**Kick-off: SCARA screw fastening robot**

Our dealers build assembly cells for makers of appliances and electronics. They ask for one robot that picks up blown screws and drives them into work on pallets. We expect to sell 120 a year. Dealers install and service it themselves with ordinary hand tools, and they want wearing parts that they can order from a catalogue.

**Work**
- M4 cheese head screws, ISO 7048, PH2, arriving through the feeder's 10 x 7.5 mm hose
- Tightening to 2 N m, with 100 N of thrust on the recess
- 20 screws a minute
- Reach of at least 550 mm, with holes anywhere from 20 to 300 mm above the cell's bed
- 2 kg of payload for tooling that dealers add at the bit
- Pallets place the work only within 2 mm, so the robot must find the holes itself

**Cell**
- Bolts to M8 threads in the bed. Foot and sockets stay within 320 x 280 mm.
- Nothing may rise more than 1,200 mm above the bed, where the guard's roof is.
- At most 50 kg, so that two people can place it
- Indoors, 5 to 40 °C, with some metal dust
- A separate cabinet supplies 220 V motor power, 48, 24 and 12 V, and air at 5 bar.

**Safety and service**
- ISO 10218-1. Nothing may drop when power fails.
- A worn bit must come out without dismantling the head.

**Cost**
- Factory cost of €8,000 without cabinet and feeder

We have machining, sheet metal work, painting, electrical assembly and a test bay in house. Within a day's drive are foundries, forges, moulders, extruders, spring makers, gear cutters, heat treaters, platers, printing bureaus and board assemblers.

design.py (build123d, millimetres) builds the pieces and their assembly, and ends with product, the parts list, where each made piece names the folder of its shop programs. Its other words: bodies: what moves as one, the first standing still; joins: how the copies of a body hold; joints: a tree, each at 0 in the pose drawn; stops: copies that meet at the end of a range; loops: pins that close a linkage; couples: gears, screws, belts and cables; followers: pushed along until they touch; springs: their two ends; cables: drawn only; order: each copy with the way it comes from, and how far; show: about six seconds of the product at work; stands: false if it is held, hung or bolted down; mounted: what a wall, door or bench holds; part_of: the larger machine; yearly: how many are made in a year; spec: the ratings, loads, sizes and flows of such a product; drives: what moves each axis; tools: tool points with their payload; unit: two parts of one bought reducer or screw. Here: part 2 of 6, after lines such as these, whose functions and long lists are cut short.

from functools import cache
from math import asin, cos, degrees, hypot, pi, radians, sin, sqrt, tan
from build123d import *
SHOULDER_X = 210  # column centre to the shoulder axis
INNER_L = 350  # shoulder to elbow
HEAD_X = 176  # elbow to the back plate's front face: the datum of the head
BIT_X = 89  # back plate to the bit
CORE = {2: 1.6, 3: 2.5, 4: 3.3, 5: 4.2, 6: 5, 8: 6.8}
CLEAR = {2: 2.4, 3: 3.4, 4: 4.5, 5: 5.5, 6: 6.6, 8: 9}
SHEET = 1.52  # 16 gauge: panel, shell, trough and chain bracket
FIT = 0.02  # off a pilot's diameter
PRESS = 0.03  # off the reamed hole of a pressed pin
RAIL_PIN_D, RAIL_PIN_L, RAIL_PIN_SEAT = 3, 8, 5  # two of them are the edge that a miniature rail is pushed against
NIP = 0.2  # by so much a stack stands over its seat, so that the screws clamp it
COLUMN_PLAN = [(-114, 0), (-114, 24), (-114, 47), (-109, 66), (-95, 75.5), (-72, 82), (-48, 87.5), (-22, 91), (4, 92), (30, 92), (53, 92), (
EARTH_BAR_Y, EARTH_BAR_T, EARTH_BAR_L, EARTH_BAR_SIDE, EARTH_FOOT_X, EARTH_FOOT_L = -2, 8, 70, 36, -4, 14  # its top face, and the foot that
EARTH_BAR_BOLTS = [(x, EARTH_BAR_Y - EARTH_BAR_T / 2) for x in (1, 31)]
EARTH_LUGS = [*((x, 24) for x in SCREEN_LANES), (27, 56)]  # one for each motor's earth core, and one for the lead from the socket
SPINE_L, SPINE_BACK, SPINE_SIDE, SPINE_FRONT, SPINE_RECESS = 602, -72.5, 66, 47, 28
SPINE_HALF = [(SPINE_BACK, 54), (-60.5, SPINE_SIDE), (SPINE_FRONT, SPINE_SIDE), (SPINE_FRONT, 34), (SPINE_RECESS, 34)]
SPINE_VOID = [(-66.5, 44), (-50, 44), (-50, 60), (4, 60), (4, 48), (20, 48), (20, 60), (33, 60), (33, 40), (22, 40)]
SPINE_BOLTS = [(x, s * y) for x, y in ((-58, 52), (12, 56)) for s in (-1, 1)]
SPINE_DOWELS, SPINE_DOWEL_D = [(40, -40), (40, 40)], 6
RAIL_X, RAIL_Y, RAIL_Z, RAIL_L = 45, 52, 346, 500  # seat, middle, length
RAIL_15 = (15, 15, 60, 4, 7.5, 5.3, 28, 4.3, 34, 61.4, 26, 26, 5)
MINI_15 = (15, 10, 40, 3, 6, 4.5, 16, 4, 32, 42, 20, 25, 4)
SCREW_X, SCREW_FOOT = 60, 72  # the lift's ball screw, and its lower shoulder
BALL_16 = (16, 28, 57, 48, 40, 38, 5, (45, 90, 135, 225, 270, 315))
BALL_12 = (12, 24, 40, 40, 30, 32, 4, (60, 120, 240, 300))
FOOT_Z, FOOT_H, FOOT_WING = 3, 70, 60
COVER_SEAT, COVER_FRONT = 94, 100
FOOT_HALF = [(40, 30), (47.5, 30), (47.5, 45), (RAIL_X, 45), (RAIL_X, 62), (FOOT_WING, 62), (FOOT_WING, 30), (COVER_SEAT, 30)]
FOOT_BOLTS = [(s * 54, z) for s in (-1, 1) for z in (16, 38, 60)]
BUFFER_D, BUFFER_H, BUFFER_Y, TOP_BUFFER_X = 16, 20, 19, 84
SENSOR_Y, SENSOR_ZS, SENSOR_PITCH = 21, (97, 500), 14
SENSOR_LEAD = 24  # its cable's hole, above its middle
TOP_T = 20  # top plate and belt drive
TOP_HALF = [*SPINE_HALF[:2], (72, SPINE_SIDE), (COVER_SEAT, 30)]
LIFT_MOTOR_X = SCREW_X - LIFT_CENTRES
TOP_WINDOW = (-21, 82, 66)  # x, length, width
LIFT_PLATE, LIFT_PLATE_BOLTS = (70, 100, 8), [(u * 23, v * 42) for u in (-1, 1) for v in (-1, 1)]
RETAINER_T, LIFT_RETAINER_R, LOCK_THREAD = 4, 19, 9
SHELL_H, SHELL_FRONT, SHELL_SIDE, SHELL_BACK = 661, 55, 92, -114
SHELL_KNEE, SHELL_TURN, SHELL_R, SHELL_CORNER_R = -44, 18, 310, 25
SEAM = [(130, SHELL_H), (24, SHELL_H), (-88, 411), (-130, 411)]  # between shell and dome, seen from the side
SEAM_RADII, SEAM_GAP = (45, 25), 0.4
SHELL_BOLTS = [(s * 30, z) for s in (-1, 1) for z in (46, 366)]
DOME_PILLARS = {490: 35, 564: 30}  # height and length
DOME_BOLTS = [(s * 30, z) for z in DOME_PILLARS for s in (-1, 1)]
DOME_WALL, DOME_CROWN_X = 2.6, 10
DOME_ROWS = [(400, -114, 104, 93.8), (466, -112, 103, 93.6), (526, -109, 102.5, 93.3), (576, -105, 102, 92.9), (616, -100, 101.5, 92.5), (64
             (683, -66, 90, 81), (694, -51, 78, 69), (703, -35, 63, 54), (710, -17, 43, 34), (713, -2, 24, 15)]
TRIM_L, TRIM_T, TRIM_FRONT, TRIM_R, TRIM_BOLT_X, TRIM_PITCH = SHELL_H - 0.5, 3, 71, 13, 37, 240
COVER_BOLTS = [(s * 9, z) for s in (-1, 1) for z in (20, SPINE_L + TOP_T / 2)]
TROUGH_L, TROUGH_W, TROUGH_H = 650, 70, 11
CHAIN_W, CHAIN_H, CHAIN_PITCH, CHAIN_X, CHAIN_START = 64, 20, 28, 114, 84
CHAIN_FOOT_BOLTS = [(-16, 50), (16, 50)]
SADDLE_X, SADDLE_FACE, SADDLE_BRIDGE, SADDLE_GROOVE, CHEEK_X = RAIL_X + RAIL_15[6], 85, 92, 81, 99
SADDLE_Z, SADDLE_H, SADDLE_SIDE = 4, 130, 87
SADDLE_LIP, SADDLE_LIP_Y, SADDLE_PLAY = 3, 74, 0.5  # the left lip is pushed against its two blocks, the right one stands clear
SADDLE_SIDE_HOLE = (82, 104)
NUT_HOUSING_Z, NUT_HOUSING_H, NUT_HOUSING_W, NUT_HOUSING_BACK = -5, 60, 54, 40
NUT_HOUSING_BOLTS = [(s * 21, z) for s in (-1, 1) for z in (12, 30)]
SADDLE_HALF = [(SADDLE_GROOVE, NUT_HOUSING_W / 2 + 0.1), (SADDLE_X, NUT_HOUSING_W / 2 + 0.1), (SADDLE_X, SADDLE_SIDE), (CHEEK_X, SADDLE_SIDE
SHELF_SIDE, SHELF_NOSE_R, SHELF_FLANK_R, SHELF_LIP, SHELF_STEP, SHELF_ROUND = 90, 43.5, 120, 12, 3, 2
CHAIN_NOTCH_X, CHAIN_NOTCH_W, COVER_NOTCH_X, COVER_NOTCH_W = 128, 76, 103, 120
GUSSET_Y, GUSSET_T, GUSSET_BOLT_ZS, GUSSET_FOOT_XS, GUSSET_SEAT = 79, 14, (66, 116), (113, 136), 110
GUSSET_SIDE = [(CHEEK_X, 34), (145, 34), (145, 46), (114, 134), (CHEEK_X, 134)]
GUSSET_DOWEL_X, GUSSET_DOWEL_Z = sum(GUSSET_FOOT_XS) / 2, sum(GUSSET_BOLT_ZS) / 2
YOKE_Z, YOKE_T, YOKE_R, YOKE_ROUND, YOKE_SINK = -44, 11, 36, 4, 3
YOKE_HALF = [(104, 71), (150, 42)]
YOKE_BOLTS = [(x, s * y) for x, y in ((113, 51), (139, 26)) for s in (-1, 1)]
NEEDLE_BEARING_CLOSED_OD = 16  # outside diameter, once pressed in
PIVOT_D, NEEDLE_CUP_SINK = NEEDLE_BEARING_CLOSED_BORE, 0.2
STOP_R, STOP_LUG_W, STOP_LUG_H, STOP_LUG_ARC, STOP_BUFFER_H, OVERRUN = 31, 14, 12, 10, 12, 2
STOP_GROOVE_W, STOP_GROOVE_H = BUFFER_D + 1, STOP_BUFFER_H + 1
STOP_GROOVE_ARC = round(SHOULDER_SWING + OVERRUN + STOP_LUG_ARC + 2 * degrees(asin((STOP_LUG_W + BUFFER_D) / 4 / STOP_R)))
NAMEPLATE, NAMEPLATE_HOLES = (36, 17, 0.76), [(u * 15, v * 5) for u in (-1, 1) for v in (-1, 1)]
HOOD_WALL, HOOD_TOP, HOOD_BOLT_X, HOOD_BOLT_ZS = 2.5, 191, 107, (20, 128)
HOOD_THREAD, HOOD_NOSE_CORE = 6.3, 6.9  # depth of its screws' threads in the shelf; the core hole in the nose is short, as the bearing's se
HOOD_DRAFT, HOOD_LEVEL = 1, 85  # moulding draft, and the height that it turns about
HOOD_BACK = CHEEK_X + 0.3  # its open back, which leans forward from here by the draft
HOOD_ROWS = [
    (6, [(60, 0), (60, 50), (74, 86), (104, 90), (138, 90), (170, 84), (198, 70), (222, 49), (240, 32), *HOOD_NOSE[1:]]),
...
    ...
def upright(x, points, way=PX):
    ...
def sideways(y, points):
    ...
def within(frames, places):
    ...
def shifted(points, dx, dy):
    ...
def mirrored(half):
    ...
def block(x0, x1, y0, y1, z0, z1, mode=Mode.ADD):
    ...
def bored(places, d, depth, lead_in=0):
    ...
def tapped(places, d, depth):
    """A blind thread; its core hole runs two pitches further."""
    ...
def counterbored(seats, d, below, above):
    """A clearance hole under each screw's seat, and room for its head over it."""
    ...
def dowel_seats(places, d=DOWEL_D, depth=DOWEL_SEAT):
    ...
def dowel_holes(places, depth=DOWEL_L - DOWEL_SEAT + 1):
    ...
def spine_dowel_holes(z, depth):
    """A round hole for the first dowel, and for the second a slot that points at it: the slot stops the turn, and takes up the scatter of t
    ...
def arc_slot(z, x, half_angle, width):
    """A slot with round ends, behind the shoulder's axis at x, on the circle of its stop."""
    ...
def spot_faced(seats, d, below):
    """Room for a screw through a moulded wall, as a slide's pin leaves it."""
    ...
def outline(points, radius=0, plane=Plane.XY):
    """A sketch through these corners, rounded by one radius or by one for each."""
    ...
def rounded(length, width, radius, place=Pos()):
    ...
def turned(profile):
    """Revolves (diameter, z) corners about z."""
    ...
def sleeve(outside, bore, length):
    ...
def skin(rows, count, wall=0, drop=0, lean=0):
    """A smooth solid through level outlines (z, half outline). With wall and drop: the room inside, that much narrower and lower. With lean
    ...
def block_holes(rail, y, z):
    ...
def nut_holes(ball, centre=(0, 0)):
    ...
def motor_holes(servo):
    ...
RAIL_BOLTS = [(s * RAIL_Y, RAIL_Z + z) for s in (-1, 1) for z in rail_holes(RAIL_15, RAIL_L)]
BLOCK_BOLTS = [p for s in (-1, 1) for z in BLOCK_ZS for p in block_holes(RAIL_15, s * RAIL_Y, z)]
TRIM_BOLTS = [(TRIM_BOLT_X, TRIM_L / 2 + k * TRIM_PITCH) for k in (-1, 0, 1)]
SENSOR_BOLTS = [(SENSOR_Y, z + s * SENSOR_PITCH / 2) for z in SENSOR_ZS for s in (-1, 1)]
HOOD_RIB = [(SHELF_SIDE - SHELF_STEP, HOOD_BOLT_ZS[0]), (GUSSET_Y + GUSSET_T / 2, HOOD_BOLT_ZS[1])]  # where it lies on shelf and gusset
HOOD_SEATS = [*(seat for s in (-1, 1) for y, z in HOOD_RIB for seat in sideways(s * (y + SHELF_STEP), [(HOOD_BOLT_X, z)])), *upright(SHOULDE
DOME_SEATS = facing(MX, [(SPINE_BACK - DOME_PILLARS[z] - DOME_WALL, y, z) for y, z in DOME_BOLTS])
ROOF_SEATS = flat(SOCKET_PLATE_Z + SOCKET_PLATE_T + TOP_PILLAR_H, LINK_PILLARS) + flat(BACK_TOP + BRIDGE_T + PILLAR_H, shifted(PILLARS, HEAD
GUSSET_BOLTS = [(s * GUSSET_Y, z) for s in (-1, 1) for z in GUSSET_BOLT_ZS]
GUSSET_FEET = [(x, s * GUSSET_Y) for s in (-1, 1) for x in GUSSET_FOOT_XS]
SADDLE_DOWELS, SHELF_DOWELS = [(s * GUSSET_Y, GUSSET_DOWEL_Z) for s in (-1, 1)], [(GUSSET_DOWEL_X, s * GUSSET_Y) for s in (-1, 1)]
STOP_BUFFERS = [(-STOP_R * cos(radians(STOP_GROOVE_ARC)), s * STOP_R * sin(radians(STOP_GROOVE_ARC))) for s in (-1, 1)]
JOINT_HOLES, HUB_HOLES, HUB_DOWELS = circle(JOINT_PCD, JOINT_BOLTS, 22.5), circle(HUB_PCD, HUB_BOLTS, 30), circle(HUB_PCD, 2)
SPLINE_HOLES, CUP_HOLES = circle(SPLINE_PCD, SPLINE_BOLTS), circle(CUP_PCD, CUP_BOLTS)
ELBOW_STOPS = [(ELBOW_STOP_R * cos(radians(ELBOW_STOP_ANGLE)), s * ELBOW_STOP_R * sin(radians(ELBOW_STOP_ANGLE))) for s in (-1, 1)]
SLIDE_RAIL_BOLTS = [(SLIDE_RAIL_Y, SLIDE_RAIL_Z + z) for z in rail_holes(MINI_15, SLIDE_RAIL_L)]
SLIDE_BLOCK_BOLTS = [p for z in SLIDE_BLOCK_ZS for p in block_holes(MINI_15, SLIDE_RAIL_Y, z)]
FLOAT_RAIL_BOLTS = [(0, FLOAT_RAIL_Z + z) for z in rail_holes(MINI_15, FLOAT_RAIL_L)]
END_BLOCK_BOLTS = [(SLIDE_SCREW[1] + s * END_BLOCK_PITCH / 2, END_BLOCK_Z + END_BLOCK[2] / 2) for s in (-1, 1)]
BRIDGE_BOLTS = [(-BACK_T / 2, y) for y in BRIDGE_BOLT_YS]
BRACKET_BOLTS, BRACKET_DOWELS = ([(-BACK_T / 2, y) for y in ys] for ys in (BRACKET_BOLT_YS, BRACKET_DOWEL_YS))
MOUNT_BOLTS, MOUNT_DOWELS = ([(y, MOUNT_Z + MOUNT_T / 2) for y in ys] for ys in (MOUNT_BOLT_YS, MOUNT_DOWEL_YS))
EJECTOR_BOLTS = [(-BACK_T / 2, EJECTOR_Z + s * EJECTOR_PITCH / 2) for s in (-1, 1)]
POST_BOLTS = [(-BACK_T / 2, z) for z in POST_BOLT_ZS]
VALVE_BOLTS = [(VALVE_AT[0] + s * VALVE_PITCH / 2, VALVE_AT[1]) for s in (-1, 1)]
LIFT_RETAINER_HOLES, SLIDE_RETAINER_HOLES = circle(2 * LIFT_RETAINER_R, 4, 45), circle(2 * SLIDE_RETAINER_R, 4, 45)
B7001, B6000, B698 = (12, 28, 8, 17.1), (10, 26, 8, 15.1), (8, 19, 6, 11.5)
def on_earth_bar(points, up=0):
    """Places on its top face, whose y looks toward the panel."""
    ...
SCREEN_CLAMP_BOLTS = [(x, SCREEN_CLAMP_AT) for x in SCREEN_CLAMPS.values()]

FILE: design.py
def make_earth_bar():
    """Tinned. Each earth core has a screw of its own on it, and each motor cable's screen a clamp."""
    side = EARTH_BAR_SIDE
    plan = [(EARTH_FOOT_X, 0), (EARTH_FOOT_X, -EARTH_FOOT_L), (-side, -EARTH_FOOT_L), (-side, -EARTH_BAR_L), (side, -EARTH_BAR_L), (side, 0)]
    with BuildPart() as bar:
        extrude(outline(plan, [0, 5, 3, 3, 3, 0], Plane.XZ.offset(-EARTH_BAR_Y)), EARTH_BAR_T, dir=MY)
        bored(on_earth_bar(EARTH_LUGS + SCREEN_CLAMP_BOLTS), 4, EARTH_BAR_T)
        tapped(flat(0, EARTH_BAR_BOLTS), 4, 10)
    return bar.part


@cache
def spine_section():
    with BuildSketch() as section:
        add(outline(mirrored(SPINE_HALF), 1))
        add(outline(mirrored(SPINE_VOID), 3), mode=Mode.SUBTRACT)
    return section.sketch


def make_spine():
    """Both ends are milled square to the rails' seats."""
    with BuildPart() as spine:
        extrude(spine_section(), SPINE_L, dir=PZ)
        for s in (-1, 1):  # each rail lies against a shoulder
            block(RAIL_X, SPINE_FRONT, s * (RAIL_Y - RAIL_15[0] / 2), s * SPINE_SIDE, 0, SPINE_L, Mode.SUBTRACT)
            tapped(sideways(s * SPINE_SIDE, TRIM_BOLTS), 4, 7)
        bored(upright(RAIL_X, RAIL_BOLTS), 4, 12)
        bored(upright(RAIL_X, FOOT_BOLTS), 5, 12)
        bored(upright(SPINE_RECESS, SENSOR_BOLTS), 3, 6)
        bored(upright(SPINE_RECESS, [(SENSOR_Y, z + SENSOR_LEAD) for z in SENSOR_ZS]), 8.5, 6)
        bored(upright(SPINE_BACK, SHELL_BOLTS + DOME_BOLTS, MX), 4, 6)
        tapped(flat(0, SPINE_BOLTS, MZ) + flat(SPINE_L, SPINE_BOLTS), 8, 22)
        bored(flat(0, SPINE_DOWELS, MZ) + flat(SPINE_L, SPINE_DOWELS), SPINE_DOWEL_D - PRESS, 9)
    return spine.part


def make_foot_block():
    top = FOOT_Z + FOOT_H
    with BuildPart() as foot:
        extrude(outline(mirrored(FOOT_HALF), plane=Plane.XY.offset(FOOT_Z)), FOOT_H, dir=PZ)
        bored(upright(FOOT_WING, FOOT_BOLTS), CLEAR[5], FOOT_WING - RAIL_X)
        bored(flat(top, [(SCREW_X, 0)]), B6000[1], 10, 0.5)  # the bearing floats in it
        bored(flat(top, [(SCREW_X, 0)]), 22, 18)
        tapped(flat(top, [(SCREW_X, s * BUFFER_Y) for s in (-1, 1)]), 5, 10)
        tapped(upright(COVER_SEAT, COVER_BOLTS[::2]), 4, 10)
    return foot.part


def make_top_plate():
    with BuildPart() as plate:
        extrude(outline(mirrored(TOP_HALF), 3), TOP_T, dir=PZ)
        extrude(rounded(*TOP_WINDOW[1:], 6, Pos(TOP_WINDOW[0], 0, 0)), TOP_T, mode=Mode.SUBTRACT)
        bored(flat(TOP_T, [(SCREW_X, 0)]), B7001[1], 2 * B7001[2] - NIP, 0.5)
        bored(flat(TOP_T, [(SCREW_X, 0)]), 23, TOP_T)
        counterbored(flat(TOP_T - 9, SPINE_BOLTS), 8, TOP_T, 9)
        spine_dowel_holes(TOP_T, TOP_T)
        tapped(flat(TOP_T, shifted(LIFT_PLATE_BOLTS, LIFT_MOTOR_X, 0)), 5, 11)
        tapped(flat(TOP_T, shifted(LIFT_RETAINER_HOLES, SCREW_X, 0)), 4, 10)
        tapped(flat(0, [(TOP_BUFFER_X, s * BUFFER_Y) for s in (-1, 1)], MZ), 5, 10)
        tapped(upright(COVER_SEAT, shifted(COVER_BOLTS[1::2], 0, -SPINE_L)), 4, 10)
    return plate.part


def retainer(side, bore, holes, screw):
    with BuildPart() as plate:
        extrude(rounded(side, side, 4), RETAINER_T)
        bored([Pos(0, 0, RETAINER_T)], bore, RETAINER_T)
        bored(flat(RETAINER_T, holes), CLEAR[screw], RETAINER_T)
    return plate.part


def make_lift_bearing_retainer():
    return retainer(38, 23, LIFT_RETAINER_HOLES, 4)


def motor_plate(size, servo, bolts, screw, slack):
    """Slotted: the motor slides in by slack for its belt to drop over the screw's open pulley, and out to tighten it."""
    with BuildPart() as plate:
        extrude(rounded(*size[:2], 4), size[2])
        bored([FLIP], servo[2], size[2], 0.5)
        bored(flat(size[2], motor_holes(servo)), servo[4], size[2])
        with BuildSketch():
            with Locations(*shifted(bolts, (1 - slack) / 2, 0)):
                SlotCenterToCenter(slack + 1, CLEAR[screw])
        extrude(amount=size[2], mode=Mode.SUBTRACT)
    return plate.part


def make_lift_motor_plate():
    return motor_plate(LIFT_PLATE, SERVO_60, LIFT_PLATE_BOLTS, 5, 4)


@cache
def trim_section():
    lip, web = SHELL_SIDE - SHEET - 0.08, RAIL_X - TRIM_T  # the shell's edge lies on the lip
    corners = [(25, SPINE_SIDE), (RAIL_X, SPINE_SIDE), (RAIL_X, lip - TRIM_T), (TRIM_FRONT - TRIM_T, lip - TRIM_T), (TRIM_FRONT - TRIM_T, 76), (TRIM_FRONT, 76), (TRIM_FRONT, SHELL_SIDE),
               (SHELL_FRONT + SEAM_GAP, SHELL_SIDE), (SHELL_FRONT + SEAM_GAP, lip), (web, lip), (web, SPINE_SIDE + TRIM_T), (25, SPINE_SIDE + TRIM_T)]
    return outline(corners, [0.5, 0.5, 2, 9, 1, 1, TRIM_R, 0.5, 0, 1, 0.5, 0.5])


def make_corner_trim():
    with BuildPart() as trim:
        extrude(trim_section(), TRIM_L, dir=PZ)
        bored(sideways(SPINE_SIDE + TRIM_T, TRIM_BOLTS), CLEAR[4], TRIM_T)
    return trim.part


@cache
def front_cover_section():
    half = [(COVER_FRONT, 52), (87.5, 72), (86, 72), (86, 68), (COVER_FRONT - 3, 51), (COVER_FRONT - 3, 24), (COVER_SEAT, 22)]
    radii = [40, 0.6, 0.6, 1, 37, 1, 1]
    return outline(mirrored(half), radii + radii[::-1])


def make_front_cover():
    with BuildPart() as cover:
        extrude(front_cover_section(), TRIM_L, dir=PZ)
        bored(upright(COVER_FRONT, COVER_BOLTS), CLEAR[4], COVER_FRONT - COVER_SEAT)
        bored(upright(COVER_FRONT, CHAIN_FOOT_BOLTS), 4, COVER_FRONT - COVER_SEAT)
    return cover.part


def channel(width, height, plane=Plane.XY):
    """Section of a bent channel: its web on x = 0, its legs toward +x."""
    half = [(0, width / 2), (height, width / 2), (height, width / 2 - SHEET), (SHEET, width / 2 - SHEET)]
    return outline(mirrored(half), [2 * SHEET, 0, 0, SHEET, SHEET, 0, 0, 2 * SHEET], plane)


def make_chain_trough():
    with BuildPart() as trough:
        extrude(channel(TROUGH_W, TROUGH_H), TROUGH_L, dir=PZ)
        bored(upright(SHEET, COVER_BOLTS + CHAIN_FOOT_BOLTS), CLEAR[4], SHEET)
    return trough.part


def below_seam(rise):
    return outline([*shifted(SEAM, 0, rise), (SEAM[-1][0], -1), (SEAM[0][0], -1)], [0, SEAM_RADII[0] + rise, SEAM_RADII[1] - rise, 0, 0, 0], Plane.XZ)


def shell_plan(inset):
    turn = radians(SHELL_TURN)
    knee, back = SHELL_KNEE + inset * tan(turn / 2), SHELL_BACK + inset
    half = [(back, SHELL_SIDE - inset - (knee - back) * tan(turn)), (knee, SHELL_SIDE - inset), (SHELL_FRONT + inset, SHELL_SIDE - inset)]
    radii = [SHELL_CORNER_R - inset, SHELL_R - inset, 0]
    return outline(mirrored(half), radii + radii[::-1])


def make_column_shell():
    with BuildPart() as shell:
        extrude(shell_plan(0), SHELL_H + 1, dir=PZ)
        extrude(shell_plan(SHEET), SHELL_H + 1, dir=PZ, mode=Mode.SUBTRACT)
        extrude(below_seam(0), 2 * SHELL_SIDE, both=True, mode=Mode.INTERSECT)
        bored(upright(SHELL_BACK, SHELL_BOLTS, MX), CLEAR[4], SHEET)
    return shell.part


@cache
def dome_shapes():
    """The outside, the room under it, and the screws' holes."""
    def plan(back, front, half):
        ends = COLUMN_PLAN[0][0] - DOME_CROWN_X, COLUMN_PLAN[-1][0] - DOME_CROWN_X
        return [(DOME_CROWN_X + (x - DOME_CROWN_X) * ((back - DOME_CROWN_X) / ends[0] if x < DOME_CROWN_X else (front - DOME_CROWN_X) / ends[1]), y * half / SHELL_SIDE) for x, y in COLUMN_PLAN]

    rows = [(z, plan(*sizes)) for z, *sizes in DOME_ROWS]
    with BuildPart() as room:
        add(skin(rows, 36, DOME_WALL, DOME_WALL - 0.1))
        for y, z in DOME_BOLTS:  # leaves a pad for each pillar, which runs out upward
            x = SPINE_BACK - DOME_PILLARS[z]
            extrude(outline([(y - 4, z - 5), (y + 4, z - 5), (y + 5, z + 25), (y - 5, z + 25)], plane=Plane.YZ.offset(x)), 3, dir=MX, mode=Mode.SUBTRACT)
        extrude(below_seam(SEAM_GAP), 2 * SHELL_SIDE, both=True)
        block(RAIL_X - 2 * TRIM_T, SHELL_FRONT, -SHELL_SIDE + 1.2, SHELL_SIDE - 1.2, SPINE_L, SHELL_H)  # clears the trims' lips
    return skin(rows, 36), room.part, spot_faced(DOME_SEATS, 4, DOME_WALL)


def moulding(body, room, holes):
    with BuildPart() as cover:
        add(body)
        if holes:
            add(holes, mode=Mode.SUBTRACT)
        add(room, mode=Mode.SUBTRACT)
    return cover.part


def make_dome():
    return moulding(*dome_shapes())


# ================================================================ carriage
def make_saddle():
    with BuildPart() as saddle:
        extrude(outline(mirrored(SADDLE_HALF), plane=Plane.XY.offset(SADDLE_Z)), SADDLE_H, dir=PZ)
        for s, play in ((1, 0), (-1, SADDLE_PLAY)):
            block(SADDLE_X - SADDLE_LIP, SADDLE_X, s * (RAIL_Y + RAIL_15[8] / 2 + play), s * SADDLE_LIP_Y, SADDLE_Z, SADDLE_Z + SADDLE_H)
            tapped(sideways(s * SADDLE_SIDE, [SADDLE_SIDE_HOLE]), 4, 6)
        counterbored(upright(SADDLE_X + 7.5, BLOCK_BOLTS), 4, 7.5, SADDLE_FACE - SADDLE_X)
        counterbored(upright(SADDLE_BRIDGE - 5.5, NUT_HOUSING_BOLTS), 5, 5.5, 5.5)
        tapped(upright(CHEEK_X, GUSSET_BOLTS), 5, 13)
        dowel_seats(upright(CHEEK_X, SADDLE_DOWELS))
    return saddle.part


def make_nut_housing():
    top = NUT_HOUSING_Z + NUT_HOUSING_H
    with BuildPart() as housing:
        block(NUT_HOUSING_BACK, SADDLE_GROOVE, -NUT_HOUSING_W / 2, NUT_HOUSING_W / 2, NUT_HOUSING_Z, top)
        chamfer(housing.edges().filter_by(Axis.Z), 1)
        bored(flat(top, [(SCREW_X, 0)]), BALL_16[1], 48, 0.5)
        bored(flat(top, [(SCREW_X, 0)]), 19, NUT_HOUSING_H)
        tapped(flat(top, nut_holes(BALL_16, (SCREW_X, 0))), 5, 12)
        tapped(upright(SADDLE_GROOVE, NUT_HOUSING_BOLTS), 5, 12)
    return housing.part


def shelf_plan(inset, z):
    tip, side = SHOULDER_X + (SHELF_NOSE_R - inset) / sin(radians(45)), SHELF_SIDE - inset
    return outline([(CHEEK_X, side), (tip - side, side), (tip, 0), (tip - side, -side), (CHEEK_X, -side)], [0, SHELF_FLANK_R - inset, SHELF_NOSE_R - inset, SHELF_FLANK_R - inset, 0], Plane.XY.offset(z))


def chain_notch(z0, z1, taper=0):
    """Room for the front cover, the trough and the chain's fixed run."""
    half = [(80, COVER_NOTCH_W / 2 + 23), (COVER_NOTCH_X, COVER_NOTCH_W / 2), (COVER_NOTCH_X, CHAIN_NOTCH_W / 2), (CHAIN_NOTCH_X, CHAIN_NOTCH_W / 2)]
    extrude(outline(mirrored(half), [0, 8, 2, 6, 6, 2, 8, 0], Plane.XY.offset(z0)), z1 - z0, dir=PZ, taper=taper, mode=Mode.SUBTRACT)


def joint_seat(x):
    """Bore of the crossed roller bearing and the gear housing, with their bolt circle."""
    bored(flat(DECK_Z, [(x, 0)]), ROLLER_OD, DECK_Z, 0.8)
    bored(flat(LINK_Z, [(x, 0)], MZ), ROLLER_OD, 1, 0.5)
    bored(flat(DECK_Z, shifted(JOINT_HOLES, x, 0)), CLEAR[3], DECK_Z)


def lower_rim(solid):
    """The edges of the underside, but for the one at the back."""
    return solid.faces().sort_by(Axis.Z)[0].edges().sort_by(Axis.X)[1:]


def make_shelf():
    with BuildPart() as shelf:
        extrude(shelf_plan(0, SADDLE_Z), SHELF_LIP - SADDLE_Z, dir=PZ)
        fillet(lower_rim(shelf), SHELF_ROUND)
        extrude(shelf_plan(SHELF_STEP, SHELF_LIP), DECK_Z - SHELF_LIP, dir=PZ)
        chain_notch(SADDLE_Z, DECK_Z)
        bored(flat(SADDLE_Z, [(SHOULDER_X, 0)], MZ), JOINT_D + 2, LINK_Z - SADDLE_Z)
        joint_seat(SHOULDER_X)
        counterbored(flat(DECK_Z - 18, GUSSET_FEET, MZ), 6, 18, DECK_Z)
        dowel_seats(flat(DECK_Z, SHELF_DOWELS))
        tapped(flat(SADDLE_Z, YOKE_BOLTS, MZ), 6, 17)
        tapped(flat(DECK_Z, MAST_BOLTS), 4, 10)
        *sides, nose = (seat * Pos(0, 0, 0.5 - SHELF_STEP) for seat in HOOD_SEATS[::2])
        tapped(sides, 3, HOOD_THREAD)
        bored([nose], CORE[3], HOOD_NOSE_CORE)
        bored([nose], 3, HOOD_THREAD)
    return shelf.part


def make_gusset():
    with BuildPart() as gusset:
        extrude(outline(GUSSET_SIDE, [0, 0, 4, 2, 0], Plane.XZ), GUSSET_T / 2, both=True)
        counterbored(upright(GUSSET_SEAT, [(0, z) for z in GUSSET_BOLT_ZS]), 5, GUSSET_SEAT - CHEEK_X, 40)
        tapped(flat(DECK_Z, [(x, 0) for x in GUSSET_FOOT_XS], MZ), 6, 14)
        dowel_holes(flat(DECK_Z, [(GUSSET_DOWEL_X, 0)], MZ) + upright(CHEEK_X, [(0, GUSSET_DOWEL_Z)], MX))
        bored(sideways(GUSSET_T / 2, [(HOOD_BOLT_X, HOOD_BOLT_ZS[1])]), 3, GUSSET_T)
    return gusset.part


def yoke_plan(run_out=0):
    """With run_out, its flanks go on backward by that much."""
    back = Vector(*YOKE_HALF[0]) + (Vector(*YOKE_HALF[0]) - Vector(*YOKE_HALF[1])).normalized() * run_out
    radii = [0 if run_out else 2, 8, YOKE_R - 5]
    return outline(mirrored([(back.X, back.Y), YOKE_HALF[1], (SHOULDER_X + YOKE_R, YOKE_R - 4)]), radii + radii[::-1], Plane.XY.offset(YOKE_Z))


def make_yoke():
    top = YOKE_Z + YOKE_T
    with BuildPart() as yoke:
        extrude(yoke_plan(3 * YOKE_ROUND), SADDLE_Z - YOKE_Z, dir=PZ)
        fillet(lower_rim(yoke), YOKE_ROUND)
        extrude(yoke_plan(), SADDLE_Z - YOKE_Z, dir=PZ, mode=Mode.INTERSECT)
        block(YOKE_HALF[1][0], 2 * SHOULDER_X, -SHELF_SIDE, SHELF_SIDE, top, SADDLE_Z, Mode.SUBTRACT)
        chain_notch(YOKE_Z, SADDLE_Z)
        bored(flat(top, [(SHOULDER_X, 0)]), NEEDLE_BEARING_CLOSED_OD - PRESS, YOKE_T, 0.5)  # right through: the cup is pressed in and out by its own rim
        extrude(arc_slot(top, SHOULDER_X, STOP_LUG_ARC, STOP_LUG_W), STOP_LUG_H, dir=PZ)
        counterbored(flat(YOKE_Z + YOKE_SINK, YOKE_BOLTS, MZ), 6, SADDLE_Z - YOKE_Z, YOKE_SINK)
        tapped(within(PLATE_ON_YOKE, flat(0, NAMEPLATE_HOLES)), 2, 4.5)
    return yoke.part


def make_nameplate():
    with BuildPart() as plate:
        extrude(rounded(*NAMEPLATE[:2], 2), NAMEPLATE[2])
        bored(flat(NAMEPLATE[2], NAMEPLATE_HOLES), CLEAR[2], NAMEPLATE[2])
    return plate.part


def make_chain_bracket():
    side, web, knee = MAST_W / 2, CHAIN_W / 2 - SHEET, DECK_Z + 2 * SHEET
    with BuildPart() as bracket:
        extrude(channel(MAST_W, MAST_FRONT - MAST_X, Plane((MAST_X, 0, knee + MAST_RELIEF))), MAST_TOP - knee - MAST_RELIEF, dir=PZ)
        block(MAST_FLANGE, MAST_FRONT, -side, side, DECK_Z, MAST_EAR_Z, Mode.SUBTRACT)  # clears the gear housing
        fillet(bracket.edges().filter_by(Axis.Y).group_by(Axis.X)[-1], 3)
        heel = [(MAST_FOOT, DECK_Z), (MAST_X + SHEET, DECK_Z), (MAST_X + SHEET, knee + MAST_RELIEF), (MAST_X, knee + MAST_RELIEF), (MAST_X, DECK_Z + SHEET), (MAST_FOOT, DECK_Z + SHEET)]
        toe = [(MAST_TOE_Y, DECK_Z), (side - SHEET, DECK_Z), (side - SHEET, knee + MAST_RELIEF), (side, knee + MAST_RELIEF), (side, DECK_Z + SHEET), (MAST_TOE_Y, DECK_Z + SHEET)]
        radii = [0, 2 * SHEET, 0, 0, SHEET, 0]
        extrude(outline(heel, radii, Plane.XZ), web - MAST_RELIEF, both=True)
        for s in (-1, 1):
            extrude(outline([(s * y, z) for y, z in toe], radii, Plane.YZ.offset(MAST_FLANGE)), MAST_FLANGE - MAST_X - 2 * SHEET - MAST_RELIEF, dir=MX)
            bored(sideways(s * side, CHAIN_END_BOLTS), CLEAR[3], SHEET)
        bored(flat(DECK_Z + SHEET, MAST_BOLTS), CLEAR[4], SHEET)
    return bracket.part

@cache
def shoulder_cover_shapes():
    """The outside, the room under it, and the screws' holes."""
    (y0, z0), (y1, z1), nose, lean = *HOOD_RIB, SHOULDER_X + SHELF_NOSE_R - SHELF_STEP, tan(radians(HOOD_DRAFT))
    with BuildPart() as rib:  # behind the screws of one side
        extrude(outline([(y0, 0), (y0, z0 + 4), (y1, z1 - 4), (y1, 165), (100, 165), (100, 0)], plane=Plane.YZ.offset(HOOD_BOLT_X)), 12, both=True)
        extrude(outline([(90, 0), (HOOD_BOLT_X + 4, 0), (HOOD_BOLT_X + 6, 165), (90, 165)], plane=Plane.XZ), 100, both=True, mode=Mode.INTERSECT)
    with BuildPart() as room:
        add(skin(HOOD_ROWS, 32, HOOD_WALL - lean * HOOD_LEVEL, HOOD_WALL - 0.2, lean))
        add([rib.part, mirror(rib.part, Plane.XZ, mode=Mode.PRIVATE)], mode=Mode.SUBTRACT)
        extrude(outline([(nose, 0), (nose, z0 + 2), (nose - 1.6, 185), (nose + 5, 185), (nose + 5, 0)], plane=Plane.XZ), 4.5, both=True, mode=Mode.SUBTRACT)  # and one in the nose
        with Locations((SHOULDER_X, 0, HOOD_TOP - 4)):  # leaves a seat for the gland's nut
            Cone(20, 22, 4, align=UP, mode=Mode.SUBTRACT)
        block(0, 320, -150, 150, -10, SHELF_LIP)
    with BuildPart() as body:
        add(skin(HOOD_ROWS, 32, -lean * HOOD_LEVEL, 0, lean))
        extrude(outline([(0, 0), (HOOD_BACK, 0), (HOOD_BACK + lean * HOOD_TOP, HOOD_TOP), (0, HOOD_TOP)], plane=Plane.XZ), 100, both=True, mode=Mode.SUBTRACT)
        chain_notch(100, HOOD_TOP, -HOOD_DRAFT)
        # The roof is open from the back to the gland
        extrude(rounded(MAST_FRONT + 0.5 - COVER_NOTCH_X, MAST_W + 2, 2, Pos((COVER_NOTCH_X + MAST_FRONT + 0.5) / 2, 0, 150)), 50, taper=-HOOD_DRAFT, mode=Mode.SUBTRACT)
        with BuildSketch(Plane.XY.offset(HOOD_TOP - 9)):
            SlotCenterPoint((MAST_FRONT, 0), (SHOULDER_X, 0), GLAND_THREAD + 0.5)
        extrude(amount=10, taper=-HOOD_DRAFT / 2, mode=Mode.SUBTRACT)
    return body.part, room.part, spot_faced(HOOD_SEATS, 3, SHELF_STEP)


def make_shoulder_cover():
    return moulding(*shoulder_cover_shapes())


# ================================================================ rotary joints: one set of pieces for shoulder and elbow
def make_bearing_cap():
    """Its spigot centres the seal in the bearing's bore, within the 0.1 that a lip follows."""
    spigot = ROLLER_OD - CAP_PLAY
    with BuildPart() as cap:
        turned([(49, 3), (61, 3), (62, 3.5), (62, CAP_Z), (JOINT_D - 1, CAP_Z), (JOINT_D, CAP_Z + 0.5), (JOINT_D, LINK_Z), (spigot, LINK_Z), (spigot, ROLLER_Z - 0.3), (spigot - 0.6, ROLLER_Z),
                (SEAL_OD + 1, ROLLER_Z), (SEAL_OD, ROLLER_Z - 0.8), (SEAL_OD, CAP_Z), (49, CAP_Z)])
        bored(flat(LINK_Z, JOINT_HOLES), CLEAR[3], LINK_Z)
    return cap.part


def make_seal_ring():
    """Pressed onto the hub, it keeps the bearing and its shim there. The seal comes on from below."""
    bore, top = ROLLER_ID - PRESS, ROLLER_Z - SHIM
    with BuildPart() as ring:
        turned([(bore, 0), (SEAL_ID - SEAL_LEAD_IN[0], 0), (SEAL_ID, SEAL_LEAD_IN[1]), (SEAL_ID, top - 0.3), (SEAL_ID - 0.6, top), (bore + 0.8, top), (bore, top - 0.4)])
    return ring.part


def make_output_hub():
    shoulder, flange, spigot = ROLLER_Z + ROLLER_B, HUB_TOP - HUB_BOSS_H, CUP_BORE - FIT / 2
    with BuildPart() as hub:
        turned([(0, -HUB_PILOT), (ROLLER_ID - 1.6, -HUB_PILOT), (ROLLER_ID, 0.8 - HUB_PILOT), (ROLLER_ID, shoulder), (47, shoulder), (47, flange - 0.5), (46, flange),
                (CUP_BOSS, flange), (CUP_BOSS, HUB_TOP), (spigot, HUB_TOP), (spigot, HUB_TOP + 2.5), (spigot - 1, HUB_TOP + 3), (0, HUB_TOP + 3)])
        tapped(flat(-HUB_PILOT, HUB_HOLES, MZ), 5, 11)
        dowel_seats(flat(-HUB_PILOT, HUB_DOWELS, MZ))
        tapped(flat(HUB_TOP, CUP_HOLES), 5, 11.5)
    return hub.part


def make_gear_housing():
    """Its spigot, finish-turned to h5, shares one H6 bore with the bearing: with the hub's, it keeps the two splines within 0.02 of run-out."""
    low, spigot, rim = ROLLER_Z + ROLLER_B + SHIM, ROLLER_OD - FIT / 2, SPLINE_Z + RIM_H
    g0, g1 = O_RING_Z - O_RING_GROOVE / 2, O_RING_Z + O_RING_GROOVE / 2
    with BuildPart() as housing:
        turned([(HOUSING_BORE, low), (spigot - 1.6, low), (spigot, low + 0.8), (spigot, g0), (O_RING_ROOT, g0), (O_RING_ROOT, g1), (spigot, g1), (spigot, DECK_Z), (JOINT_D, DECK_Z),
                (JOINT_D, rim - 0.5), (JOINT_D - 1, rim), (SPLINE_D + 1, rim), (SPLINE_D, rim - 0.5), (SPLINE_D, SPLINE_Z), (HOUSING_BORE, SPLINE_Z)])
        tapped(flat(DECK_Z, JOINT_HOLES, MZ), 3, 7)
        tapped(flat(SPLINE_Z, SPLINE_HOLES), 3, 7)
    return housing.part


def make_motor_adapter():
    seat, pilot = SPLINE_Z + SPLINE_W, SERVO_60[2]
    with BuildPart() as adapter:
        turned([(pilot, seat), (SPLINE_D, seat), (SPLINE_D, seat - RIM_H + 0.5), (SPLINE_D + 1, seat - RIM_H), (JOINT_D - 1, seat - RIM_H), (JOINT_D, seat - RIM_H + 0.5),
                (JOINT_D, MOTOR_Z - 0.5), (JOINT_D - 1, MOTOR_Z), (pilot + 1, MOTOR_Z), (pilot, MOTOR_Z - 0.5)])
        bored(flat(seat, [(0, 0)], MZ), *CUP_ROOM)
        counterbored(flat(MOTOR_Z - ADAPTER_SINK, SPLINE_HOLES), 3, MOTOR_Z - ADAPTER_SINK - seat, ADAPTER_SINK)
        tapped(flat(MOTOR_Z, motor_holes(SERVO_60)), 5, 11)
    return adapter.part


def make_cup_washer():
    with BuildPart() as washer:
        add(sleeve(*CUP_WASHER[::-1], CUP_WASHER_T))
        bored(flat(CUP_WASHER_T, CUP_HOLES), CLEAR[5], CUP_WASHER_T)
    return washer.part


def make_generator_spacer():
    """One on each side of the wave generator: the shaft's end screw clamps all three against the shaft's collar."""
    bore = SERVO_60[5] + 0.2
    with BuildPart() as spacer:
        turned([(bore, 0), (18, 0), (18, SPACER_L - 0.4), (17.2, SPACER_L), (bore, SPACER_L)])
    return spacer.part


# ================================================================ links
def make_inner_link():
    """A solid bar: with the elbow bent it carries the screwing thrust in torsion."""
    with BuildPart() as link:
        with BuildSketch():
            with Locations((INNER_L / 2, 0)):
                SlotCenterToCenter(INNER_L, INNER_W)
        extrude(amount=-INNER_T)
        chamfer(link.edges().filter_by(Plane.XY), 1)
        for x in (0, INNER_L):
            bored(flat(0, [(x, 0)]), ROLLER_ID + FIT, HUB_PILOT, 0.4)
            counterbored(flat(INNER_SEAT, shifted(HUB_HOLES, x, 0), MZ), 5, -INNER_SEAT, INNER_T)
            dowel_holes(flat(-HUB_PILOT, shifted(HUB_DOWELS, x, 0)))
        bored(flat(-HUB_PILOT, [(0, 0)]), PIVOT_D - PRESS, INNER_T, 0.5)  # pivot pin
        extrude(arc_slot(-INNER_T, 0, STOP_GROOVE_ARC, STOP_GROOVE_W), STOP_GROOVE_H, dir=PZ, mode=Mode.SUBTRACT)
        tapped(flat(STOP_GROOVE_H - INNER_T, STOP_BUFFERS, MZ), 5, 10)
        tapped(flat(0, [(INNER_L - ELBOW_STOP_R, 0)]), ELBOW_STOP_D, ELBOW_STOP_L + 2)
    return link.part


def make_outer_link():
    front = HEAD_X - BACK_T
    with BuildPart() as link:
        for half, low, high in ((OUTER_W / 2, LINK_Z, DECK_Z - REBATE[1]), (OUTER_W / 2 - REBATE[0], DECK_Z - REBATE[1], DECK_Z)):
            with BuildSketch(Plane.XY.offset(low)):
                Circle(half)
                Rectangle(front, 2 * half, align=(Align.MIN, Align.CENTER))
            extrude(amount=high - low)
        joint_seat(0)
        extrude(rounded(*OUTER_POCKET[1:3], 10, Pos(OUTER_POCKET[0], 0, DECK_Z)), -OUTER_POCKET[3], mode=Mode.SUBTRACT)
        bored(flat(DECK_Z, OUTER_CABLE_HOLES), OUTER_CABLE_HOLE_D, DECK_Z)
        tapped(flat(DECK_Z, LINK_PILLARS), 4, 10)
        tapped(flat(LINK_Z, ELBOW_STOPS, MZ), ELBOW_STOP_D, ELBOW_STOP_L + 2)
        tapped(upright(front, BACK_BOLTS), 6, 13)
        dowel_seats(upright(front, BACK_DOWELS))
    return link.part


def arm_cover_body(inset):
    (step0, step1), swell = ARM_COVER_STEP, tan(radians(ARM_COVER_DRAFT)) * (ARM_COVER_LEVEL - SKIRT_Z) - inset
    half = OUTER_W / 2 + swell
    with BuildPart() as body:
        with BuildSketch(Plane.XY.offset(SKIRT_Z)) as plan:
            Circle(half)
            Rectangle(ARM_COVER_FRONT + swell, 2 * half, align=(Align.MIN, Align.CENTER))
            fillet(plan.vertices().group_by(Axis.X)[-1], 7 + swell)
        extrude(amount=ARM_COVER_HIGH - SKIRT_Z - inset, taper=ARM_COVER_DRAFT)
        step = [(-60, ARM_COVER_LOW), (step0 + inset / 2, ARM_COVER_LOW), (step1 + inset / 2, ARM_COVER_HIGH), (230, ARM_COVER_HIGH), (230, 300), (-60, 300)]
        extrude(outline(shifted(step, 0, -inset), [0, 6 + inset, 9 - inset, 0, 0, 0], Plane.XZ), OUTER_W, both=True, mode=Mode.SUBTRACT)
        roof = [face for face in body.faces() if face.normal_at().Z > 0.1]
        rim = [e for face in roof for e in face.edges() if sum(e in other.edges() for other in roof) == 1]
        fillet(rim, 4.5 - inset)
    return body.part


@cache
def arm_cover_shapes():
    """The outside with its wells for the screws, and the room under it."""
    roofs = [ARM_COVER_LOW] * 2 + [ARM_COVER_HIGH] * 2
    with BuildPart() as room:
        add(arm_cover_body(ARM_COVER_WALL))
        extrude(outline(ARM_COVER_EDGE, plane=Plane.XZ), 2 * OUTER_W, both=True)
        for seat, roof in zip(ROOF_SEATS, roofs):
            with Locations(seat):
                Cone(5.6, 6, roof - seat.position.Z, align=UP, mode=Mode.SUBTRACT)
        ledge = ARM_COVER_LOW - SHEET - ARM_COVER_WALL  # under the gland plate, with a boss for each insert
        extrude(rounded(*(size + 2 * ARM_COVER_WALL for size in GLAND_PLATE[:2]), GLAND_PLATE[2] + ARM_COVER_WALL, Pos(HATCH_X, 0, ledge)), ARM_COVER_WALL, mode=Mode.SUBTRACT)
        with Locations(*flat(ledge, HATCH_BOLTS)):
            Cone(INSERT_D, INSERT_D + 0.2, INSERT_L + 1, align=DOWN, mode=Mode.SUBTRACT)
    with BuildPart() as body:
        add(arm_cover_body(0))
        for seat, roof in zip(ROOF_SEATS, roofs):
            with Locations(seat * Pos(0, 0, ARM_COVER_WALL)):
                Cone(3.8, 4.2, roof - seat.position.Z, align=UP, mode=Mode.SUBTRACT)
                Cylinder(CLEAR[4] / 2, ARM_COVER_WALL + 1, align=DOWN, mode=Mode.SUBTRACT)
        extrude(rounded(*(size + 0.6 for size in GLAND_PLATE[:2]), GLAND_PLATE[2], Pos(HATCH_X, 0, ARM_COVER_LOW)), -SHEET, mode=Mode.SUBTRACT)
        extrude(rounded(*HATCH, Pos(HATCH_X, 0, ARM_COVER_LOW)), -SHEET - ARM_COVER_WALL - 1, mode=Mode.SUBTRACT)
        bored(flat(ARM_COVER_LOW - SHEET, HATCH_BOLTS), INSERT_D, INSERT_L + 1.5)
    return body.part, room.part, None


def make_arm_cover():
    return moulding(*arm_cover_shapes())


def make_gland_plate():
    """Stays on the loom, with the gland, the plug and the screwdriver's lead. Unscrewed and lifted, it draws the plug out through the hatch, and then the arm cover lifts off."""
    with BuildPart() as plate:
        extrude(rounded(*GLAND_PLATE, Pos(HATCH_X, 0, 0)), SHEET)
        bored([Pos(0, 0, SHEET)], GLAND_THREAD + 0.5, SHEET)
        bored([Pos(DRIVER_GLAND_X, 0, SHEET)], 12, SHEET)
        bored(flat(SHEET, HATCH_BOLTS + PLUG_PILLARS), CLEAR[3], SHEET)
    return plate.part


def make_socket_plate():
    with BuildPart() as plate:
        extrude(outline(mirrored(SOCKET_PLATE_HALF), 4), SOCKET_PLATE_T, dir=PZ)
        extrude(rounded(*(size + 2 * LOOM_FLOAT for size in LOOM[:2]), 2, Pos(LOOM_X, 0, 0)), SOCKET_PLATE_T, mode=Mode.SUBTRACT)
        bored(flat(SOCKET_PLATE_T, LINK_PILLARS), CLEAR[4], SOCKET_PLATE_T)
        bored(flat(SOCKET_PLATE_T, LOOM_BOLTS), CLEAR[3], SOCKET_PLATE_T)
    return plate.part


# ================================================================ head
def make_back_plate():
    with BuildPart() as plate:
        block(-BACK_T, 0, -BACK_W / 2, BACK_W / 2, BACK_BOTTOM, BACK_TOP)
        counterbored(upright(-7, BACK_BOLTS), 6, BACK_T, 7)
        dowel_holes(upright(0, BACK_DOWELS), BACK_T)
        dowel_seats(upright(0, SLIDE_RAIL_PINS), RAIL_PIN_D, RAIL_PIN_SEAT)
        bored(upright(0, SLIDE_RAIL_BOLTS + shifted(BOARD_HOLES, *BOARD_AT)), 3, BACK_T)
        bored(upright(0, END_BLOCK_BOLTS), 4, BACK_T)
        bored(upright(0, [SLIDE_STOP]), 6, BACK_T)
        tapped(flat(BACK_TOP, BRIDGE_BOLTS), 5, 12)
        tapped(flat(BACK_BOTTOM, BRACKET_BOLTS, MZ), 5, 12)
        dowel_seats(flat(BACK_BOTTOM, BRACKET_DOWELS, MZ))
        tapped(sideways(BACK_W / 2, EJECTOR_BOLTS), 3, 10)
        tapped(sideways(-BACK_W / 2, POST_BOLTS), 4, 10)
    return plate.part


def make_end_block():
    top = END_BLOCK_Z + END_BLOCK[2]
    with BuildPart() as end:
        extrude(rounded(*END_BLOCK[:2], 1.5, Pos(END_BLOCK[0] / 2, SLIDE_SCREW[1], END_BLOCK_Z)), END_BLOCK[2])
        bored(flat(top, [SLIDE_SCREW]), B698[1], B698[2] + 1, 0.5)  # the bearing floats in it
        bored(flat(top, [SLIDE_SCREW]), 16, END_BLOCK[2])
        bored(upright(END_BLOCK[0], END_BLOCK_BOLTS), CLEAR[4], END_BLOCK[0])
    return end.part


def make_bridge():
    with BuildPart() as bridge:
        extrude(rounded(BRIDGE_FRONT - BRIDGE_BACK, BACK_W, 5, Pos((BRIDGE_FRONT + BRIDGE_BACK) / 2, 0, 0)), BRIDGE_T)
        extrude(rounded(*BRIDGE_WINDOW, 5, Pos(SLIDE_MOTOR_X, SLIDE_SCREW[1], 0)), BRIDGE_T, mode=Mode.SUBTRACT)
        extrude(rounded(20, 19, 5, Pos(SLIDE_MOTOR_X - 21.5, SLIDE_SCREW[1], 0)), BRIDGE_T, mode=Mode.SUBTRACT)  # lets the motor's plugs pass
        tapped(flat(BRIDGE_T, PILLARS), 4, 10)
        bored(flat(BRIDGE_T, [SLIDE_SCREW]), B698[1], 2 * B698[2] - NIP, 0.5)
        bored(flat(BRIDGE_T, [SLIDE_SCREW]), 16, BRIDGE_T)
        counterbored(flat(BRIDGE_T - 6, BRIDGE_BOLTS), 5, BRIDGE_T, 6)
        tapped(flat(BRIDGE_T, shifted(SLIDE_PLATE_BOLTS, SLIDE_MOTOR_X, SLIDE_SCREW[1])), 4, 10)
        tapped(flat(BRIDGE_T, shifted(SLIDE_RETAINER_HOLES, *SLIDE_SCREW) + VALVE_BOLTS), 3, 8)
        bored(flat(BRIDGE_T, [SLIDE_BUFFER]), 5, BRIDGE_T)
    return bridge.part


def make_slide_bearing_retainer():
    return retainer(28, 16, SLIDE_RETAINER_HOLES, 3)


def make_slide_motor_plate():
    return motor_plate(SLIDE_PLATE, SERVO_40, SLIDE_PLATE_BOLTS, 4, 2.5)


def make_slider():
    with BuildPart() as slider:
        extrude(outline(SLIDER_PLAN, plane=Plane.XY.offset(SLIDER_Z)), SLIDER_TOP - SLIDER_Z, dir=PZ)
        block(ROD_AT[0] - LUG_W / 2, ROD_AT[0] + LUG_W / 2, ROD_AT[1] - LUG_W / 2, -SLIDER_SIDE, SLIDER_TOP - LUG_T, SLIDER_TOP)
        bored(flat(SLIDER_TOP, [SLIDE_SCREW]), BALL_12[1], 32, 0.5)
        bored(flat(SLIDER_TOP, [SLIDE_SCREW]), 15, SLIDER_TOP - SLIDER_Z)
        tapped(flat(SLIDER_TOP, nut_holes(BALL_12, SLIDE_SCREW)), 4, 12)
        bored(flat(SLIDER_TOP, [ROD_AT]), ROD_D + 0.3, LUG_T)
        counterbored(upright(MINI_15[6] + 16.5, SLIDE_BLOCK_BOLTS), 3, 16.5, SLIDER_FRONT)
        tapped(upright(SLIDER_FRONT, PLATE_BOLTS), 6, 14)
        dowel_seats(upright(SLIDER_FRONT, PLATE_DOWELS))
    return slider.part


def make_driver_plate():
    with BuildPart() as plate:
        extrude(outline(PLATE_OUTLINE, [2, 2, 6, 2, 2, 6, 2, 2], Plane.YZ.offset(SLIDER_FRONT)), PLATE_T, dir=PX)
        bored(upright(PLATE_FRONT, PLATE_BOLTS), CLEAR[6], PLATE_T)
        dowel_holes(upright(PLATE_FRONT, PLATE_DOWELS + MOUNT_DOWELS), PLATE_T)
        dowel_seats(upright(PLATE_FRONT, FLOAT_RAIL_PINS), RAIL_PIN_D, RAIL_PIN_SEAT)
        bored(upright(PLATE_FRONT, FLOAT_RAIL_BOLTS), 3, PLATE_T)
        bored(upright(PLATE_FRONT, [FLOAT_STOP]), 6, PLATE_T)
        counterbored(upright(SLIDER_FRONT + MOUNT_SINK, MOUNT_BOLTS, MX), 5, PLATE_T, MOUNT_SINK)
    return plate.part


def make_driver_mount():
    back = PLATE_FRONT - BIT_X
    with BuildPart() as mount:
        extrude(outline(mirrored([(back, MOUNT_W / 2), (back + MOUNT_L, MOUNT_W / 2)]), [0, 3, 3, 0]), -MOUNT_T, dir=PZ)
        bored([Pos()], DRIVER_NOSE, MOUNT_T, 0.5)
        bored(flat(0, DRIVER_BOLTS), CLEAR[4], MOUNT_T)
        tapped(upright(back, [(y, -MOUNT_T / 2) for y in MOUNT_BOLT_YS], MX), 5, 13)
        dowel_seats(upright(back, [(y, -MOUNT_T / 2) for y in MOUNT_DOWEL_YS], MX))
    return mount.part


def make_vacuum_block():
    low, high = FLOAT_Z - VACUUM_H / 2, FLOAT_Z + VACUUM_H / 2
    with BuildPart() as holder:
        block(VACUUM_BACK, VACUUM_FRONT, -VACUUM_W / 2, VACUUM_W / 2, low, high)
        chamfer(holder.edges().filter_by(Axis.Z).group_by(Axis.X)[-1], 1)
        split(bisect_by=Plane(PORT_ON_BLOCK), keep=Keep.BOTTOM)
        block(VACUUM_BACK - VACUUM_LIP, VACUUM_BACK, MINI_15[8] / 2, VACUUM_W / 2, low, high)
        bored(flat(low, [(BIT_X, 0)], MZ), TUBE_SOCKET, TUBE_SEAT)
        bored(flat(high, [(BIT_X, 0)]), BUSH_D, VACUUM_H)
        counterbored(upright(VACUUM_BACK + 26.5, block_holes(MINI_15, 0, FLOAT_Z)), 3, 26.5, 10)
        bored([PORT_ON_BLOCK], 5, (PORT_ON_BLOCK.position.X - BIT_X) / cos(radians(VACUUM_SLOPE)))
        bored(upright(VACUUM_FRONT, [(0, TUBE_SCREW_Z)]), 4, VACUUM_FRONT - BIT_X)
        tapped(upright(VACUUM_FRONT, VACUUM_FRONT_SCREWS), 3, 7)
        tapped(sideways(-VACUUM_W / 2, ARM_BOLTS), 3, 7)
    return holder.part


def make_bit_bush():
    """Guides the bit, and shuts the top of the vacuum chamber."""
    outside, bore = BUSH_D + 0.04, BIT_D + 0.1
    with BuildPart() as bush:
        turned([(bore, -BUSH_L), (outside - 0.6, -BUSH_L), (outside, 0.6 - BUSH_L), (outside, 0), (10, 0), (10, 2), (bore, 2)])
    return bush.part


def make_vacuum_tube():
    (nose, taper), (mouth, seat) = TUBE_NOSE, TUBE_MOUTH
    with BuildPart() as tube:
        turned([(mouth, 0), (nose, 0), (TUBE_D, taper), (TUBE_D, TUBE_L), (TUBE_BORE, TUBE_L), (TUBE_BORE, seat), (mouth, seat)])
    return tube.part


def make_feed_inlet():
    """The hose keeps its full bore, and ends on a shoulder whose own bore is wider."""
    spigot, socket, seat = INLET_SOCKET - 2 * FIT, HOSE_D + 0.1, CARTRIDGE_D
    floor, end = INLET_L - CARTRIDGE_L, INLET_L - HOSE_DEPTH
    with BuildPart() as inlet:
        turned([(INLET_BORE, -INLET_SEAT), (spigot - 0.6, -INLET_SEAT), (spigot, 0.3 - INLET_SEAT), (spigot, 0), (INLET_FOOT, 0), (INLET_D, floor - 1), (INLET_D, INLET_L - 0.3), (INLET_D - 0.6, INLET_L),
                (seat + 0.6, INLET_L), (seat, INLET_L - 0.5), (seat, floor), (socket + 1, floor), (socket, floor - 0.5), (socket, end), (INLET_BORE, end)])
    return inlet.part


def make_spring_arm():
    with BuildPart() as arm:
        extrude(outline(SPRING_ARM_PLAN, [0, 4, 6, 6, 6, 4, 5, 1], Plane.XY.offset(FLOAT_Z - ARM_H / 2)), ARM_H, dir=PZ)
        bored(sideways(-VACUUM_W / 2 - ARM_PAD, ARM_BOLTS), CLEAR[3], ARM_PAD)
        tapped(flat(FLOAT_Z + ARM_H / 2, [ROD_AT]), ROD_D, ROD_SEAT)
    return arm.part


ROD_Z = FLOAT_Z + ARM_H / 2 - ROD_THREAD
ROD_L = SLIDER_TOP + 9 - ROD_Z


def make_guide_rod():
    with BuildPart() as rod:
        Cylinder(ROD_D / 2, ROD_L, align=UP)
        chamfer(rod.edges().filter_by(GeomType.CIRCLE), 0.5)
    return rod.part


SPRING_L = SLIDER_TOP - LUG_T - FLOAT_Z - ARM_H / 2


def make_float_spring():
    return sleeve(SPRING_D, SPRING_D - 2 * SPRING_WIRE, SPRING_L)


def make_nozzle_bracket():
    low = BACK_BOTTOM - BRACKET_T
    with BuildPart() as bracket:
        extrude(outline(BRACKET_PLAN, [2, 15, 15, 1, 1, 1, 1, 15, 15, 2], Plane.XY.offset(low)), BRACKET_T, dir=PZ)
        counterbored(flat(BACK_BOTTOM - 10, BRACKET_BOLTS, MZ), 5, 10, BRACKET_T)
        dowel_holes(flat(BACK_BOTTOM, BRACKET_DOWELS), BRACKET_T)
        bored(flat(low, [(BIT_X, 0)], MZ), STEM_D, BRACKET_T, 0.5)
        tapped(flat(low, TOOLING_HOLES, MZ), 5, 10)
        bored(upright(BIT_X + BRACKET_NOSE_R, [(0, low + BRACKET_T / 2)]), 5, BRACKET_NOSE_R)
    return bracket.part


def make_nozzle_body():
    c, s, half = cos(radians(INLET_ANGLE)), sin(radians(INLET_ANGLE)), 8
    mouth = (INLET_FACE * s, INLET_Z + INLET_FACE * c)
    low, high = (mouth[0] + half * c, mouth[1] - half * s), (NOZZLE_X, mouth[1] + (mouth[0] - NOZZLE_X) * s / c)
    side = [(-NOZZLE_X, 0), (-NOZZLE_X, NOZZLE_LUG), (-JAW_W / 2, NOZZLE_END), (low[0] - (low[1] - NOZZLE_END) * s / c, NOZZLE_END), low, high, (NOZZLE_X, 0)]
    with BuildPart() as body:
        extrude(outline(side, plane=Plane.XZ), NOZZLE_TONGUE, both=True)
        for way in (-1, 1):  # the cheeks that carry the jaws' pins
            block(way * (JAW_W / 2 + 0.1), way * NOZZLE_X, -NOZZLE_Y, NOZZLE_Y, NOZZLE_LUG, 0)
            bored(sideways(way * NOZZLE_TONGUE, [(0, JAW_SPRING_Z)]), JAW_SPRING_POCKET, 0.5)
        turned([(0, 0), (STEM_D - FIT, 0), (STEM_D - FIT, STEM_L - 0.5), (STEM_D - FIT - 1, STEM_L), (0, STEM_L)])
        bored([Pos(0, 0, STEM_L)], NOZZLE_BORE, STEM_L - NOZZLE_END)
        bored(upright(NOZZLE_X, [(way * JAW_PIN[0], JAW_PIN[1]) for way in (-1, 1)]), 3 - PRESS, 2 * NOZZLE_X)
        bored([INLET * FLIP], INLET_SCOOP, INLET_L)
        bored([INLET], INLET_SOCKET, INLET_SEAT)
        bored([INLET], CHANNEL_D, INLET_FACE)
    return body.part

def jaw_funnel():
    """Square, and split through two of its corners."""
    with BuildPart() as funnel:
        corners = ((1, 0), (0, 1), (-1, 0), (0, -1))
        loft([outline([(u * across / sqrt(2), v * across / sqrt(2)) for u, v in corners], [0, JAW_ROOT_R] * 2, Plane.XY.offset(z)) for across, z in JAW_FUNNEL], ruled=True)
        block(-JAW_CUP / 2, JAW_CUP / 2, -JAW_W, JAW_W, JAW_TIP - 1, 0, Mode.INTERSECT)
    return funnel.part


def make_jaw():
    """One half of the beak. The blown screw's head stops on the seat in its V: it takes 12 to 20 N, or 22 m/s, to push it through, and the feeder is set to 15 m/s at most.
    The seat then holds the head up against the tube until the tube has pushed it through."""
    funnel = jaw_funnel()
    with BuildPart() as jaw:
        extrude(outline(JAW_SIDE, [1, 1, 8, 1, 0, 0, 2.5, 0, 8], Plane.YZ), JAW_W / 2, both=True)
        front = [(JAW_W / 2, 1), (JAW_W / 2, JAW_CUP_Z + 3), (JAW_TIP_W / 2, JAW_TIP)]
        extrude(outline([*front, *((-x, z) for x, z in front[::-1])], plane=Plane.XZ), 20, both=True, mode=Mode.INTERSECT)
        add(funnel, mode=Mode.SUBTRACT)
        bored(upright(JAW_W / 2, [JAW_PIN]), 3.1, JAW_W)
        bored(facing(MY, [(0, 0, JAW_SPRING_Z)]), JAW_SPRING_POCKET, JAW_SPRING_SEAT)
    return jaw.part


JAW_SPRING_L = JAW_SPRING_SEAT - NOZZLE_TONGUE + 0.5
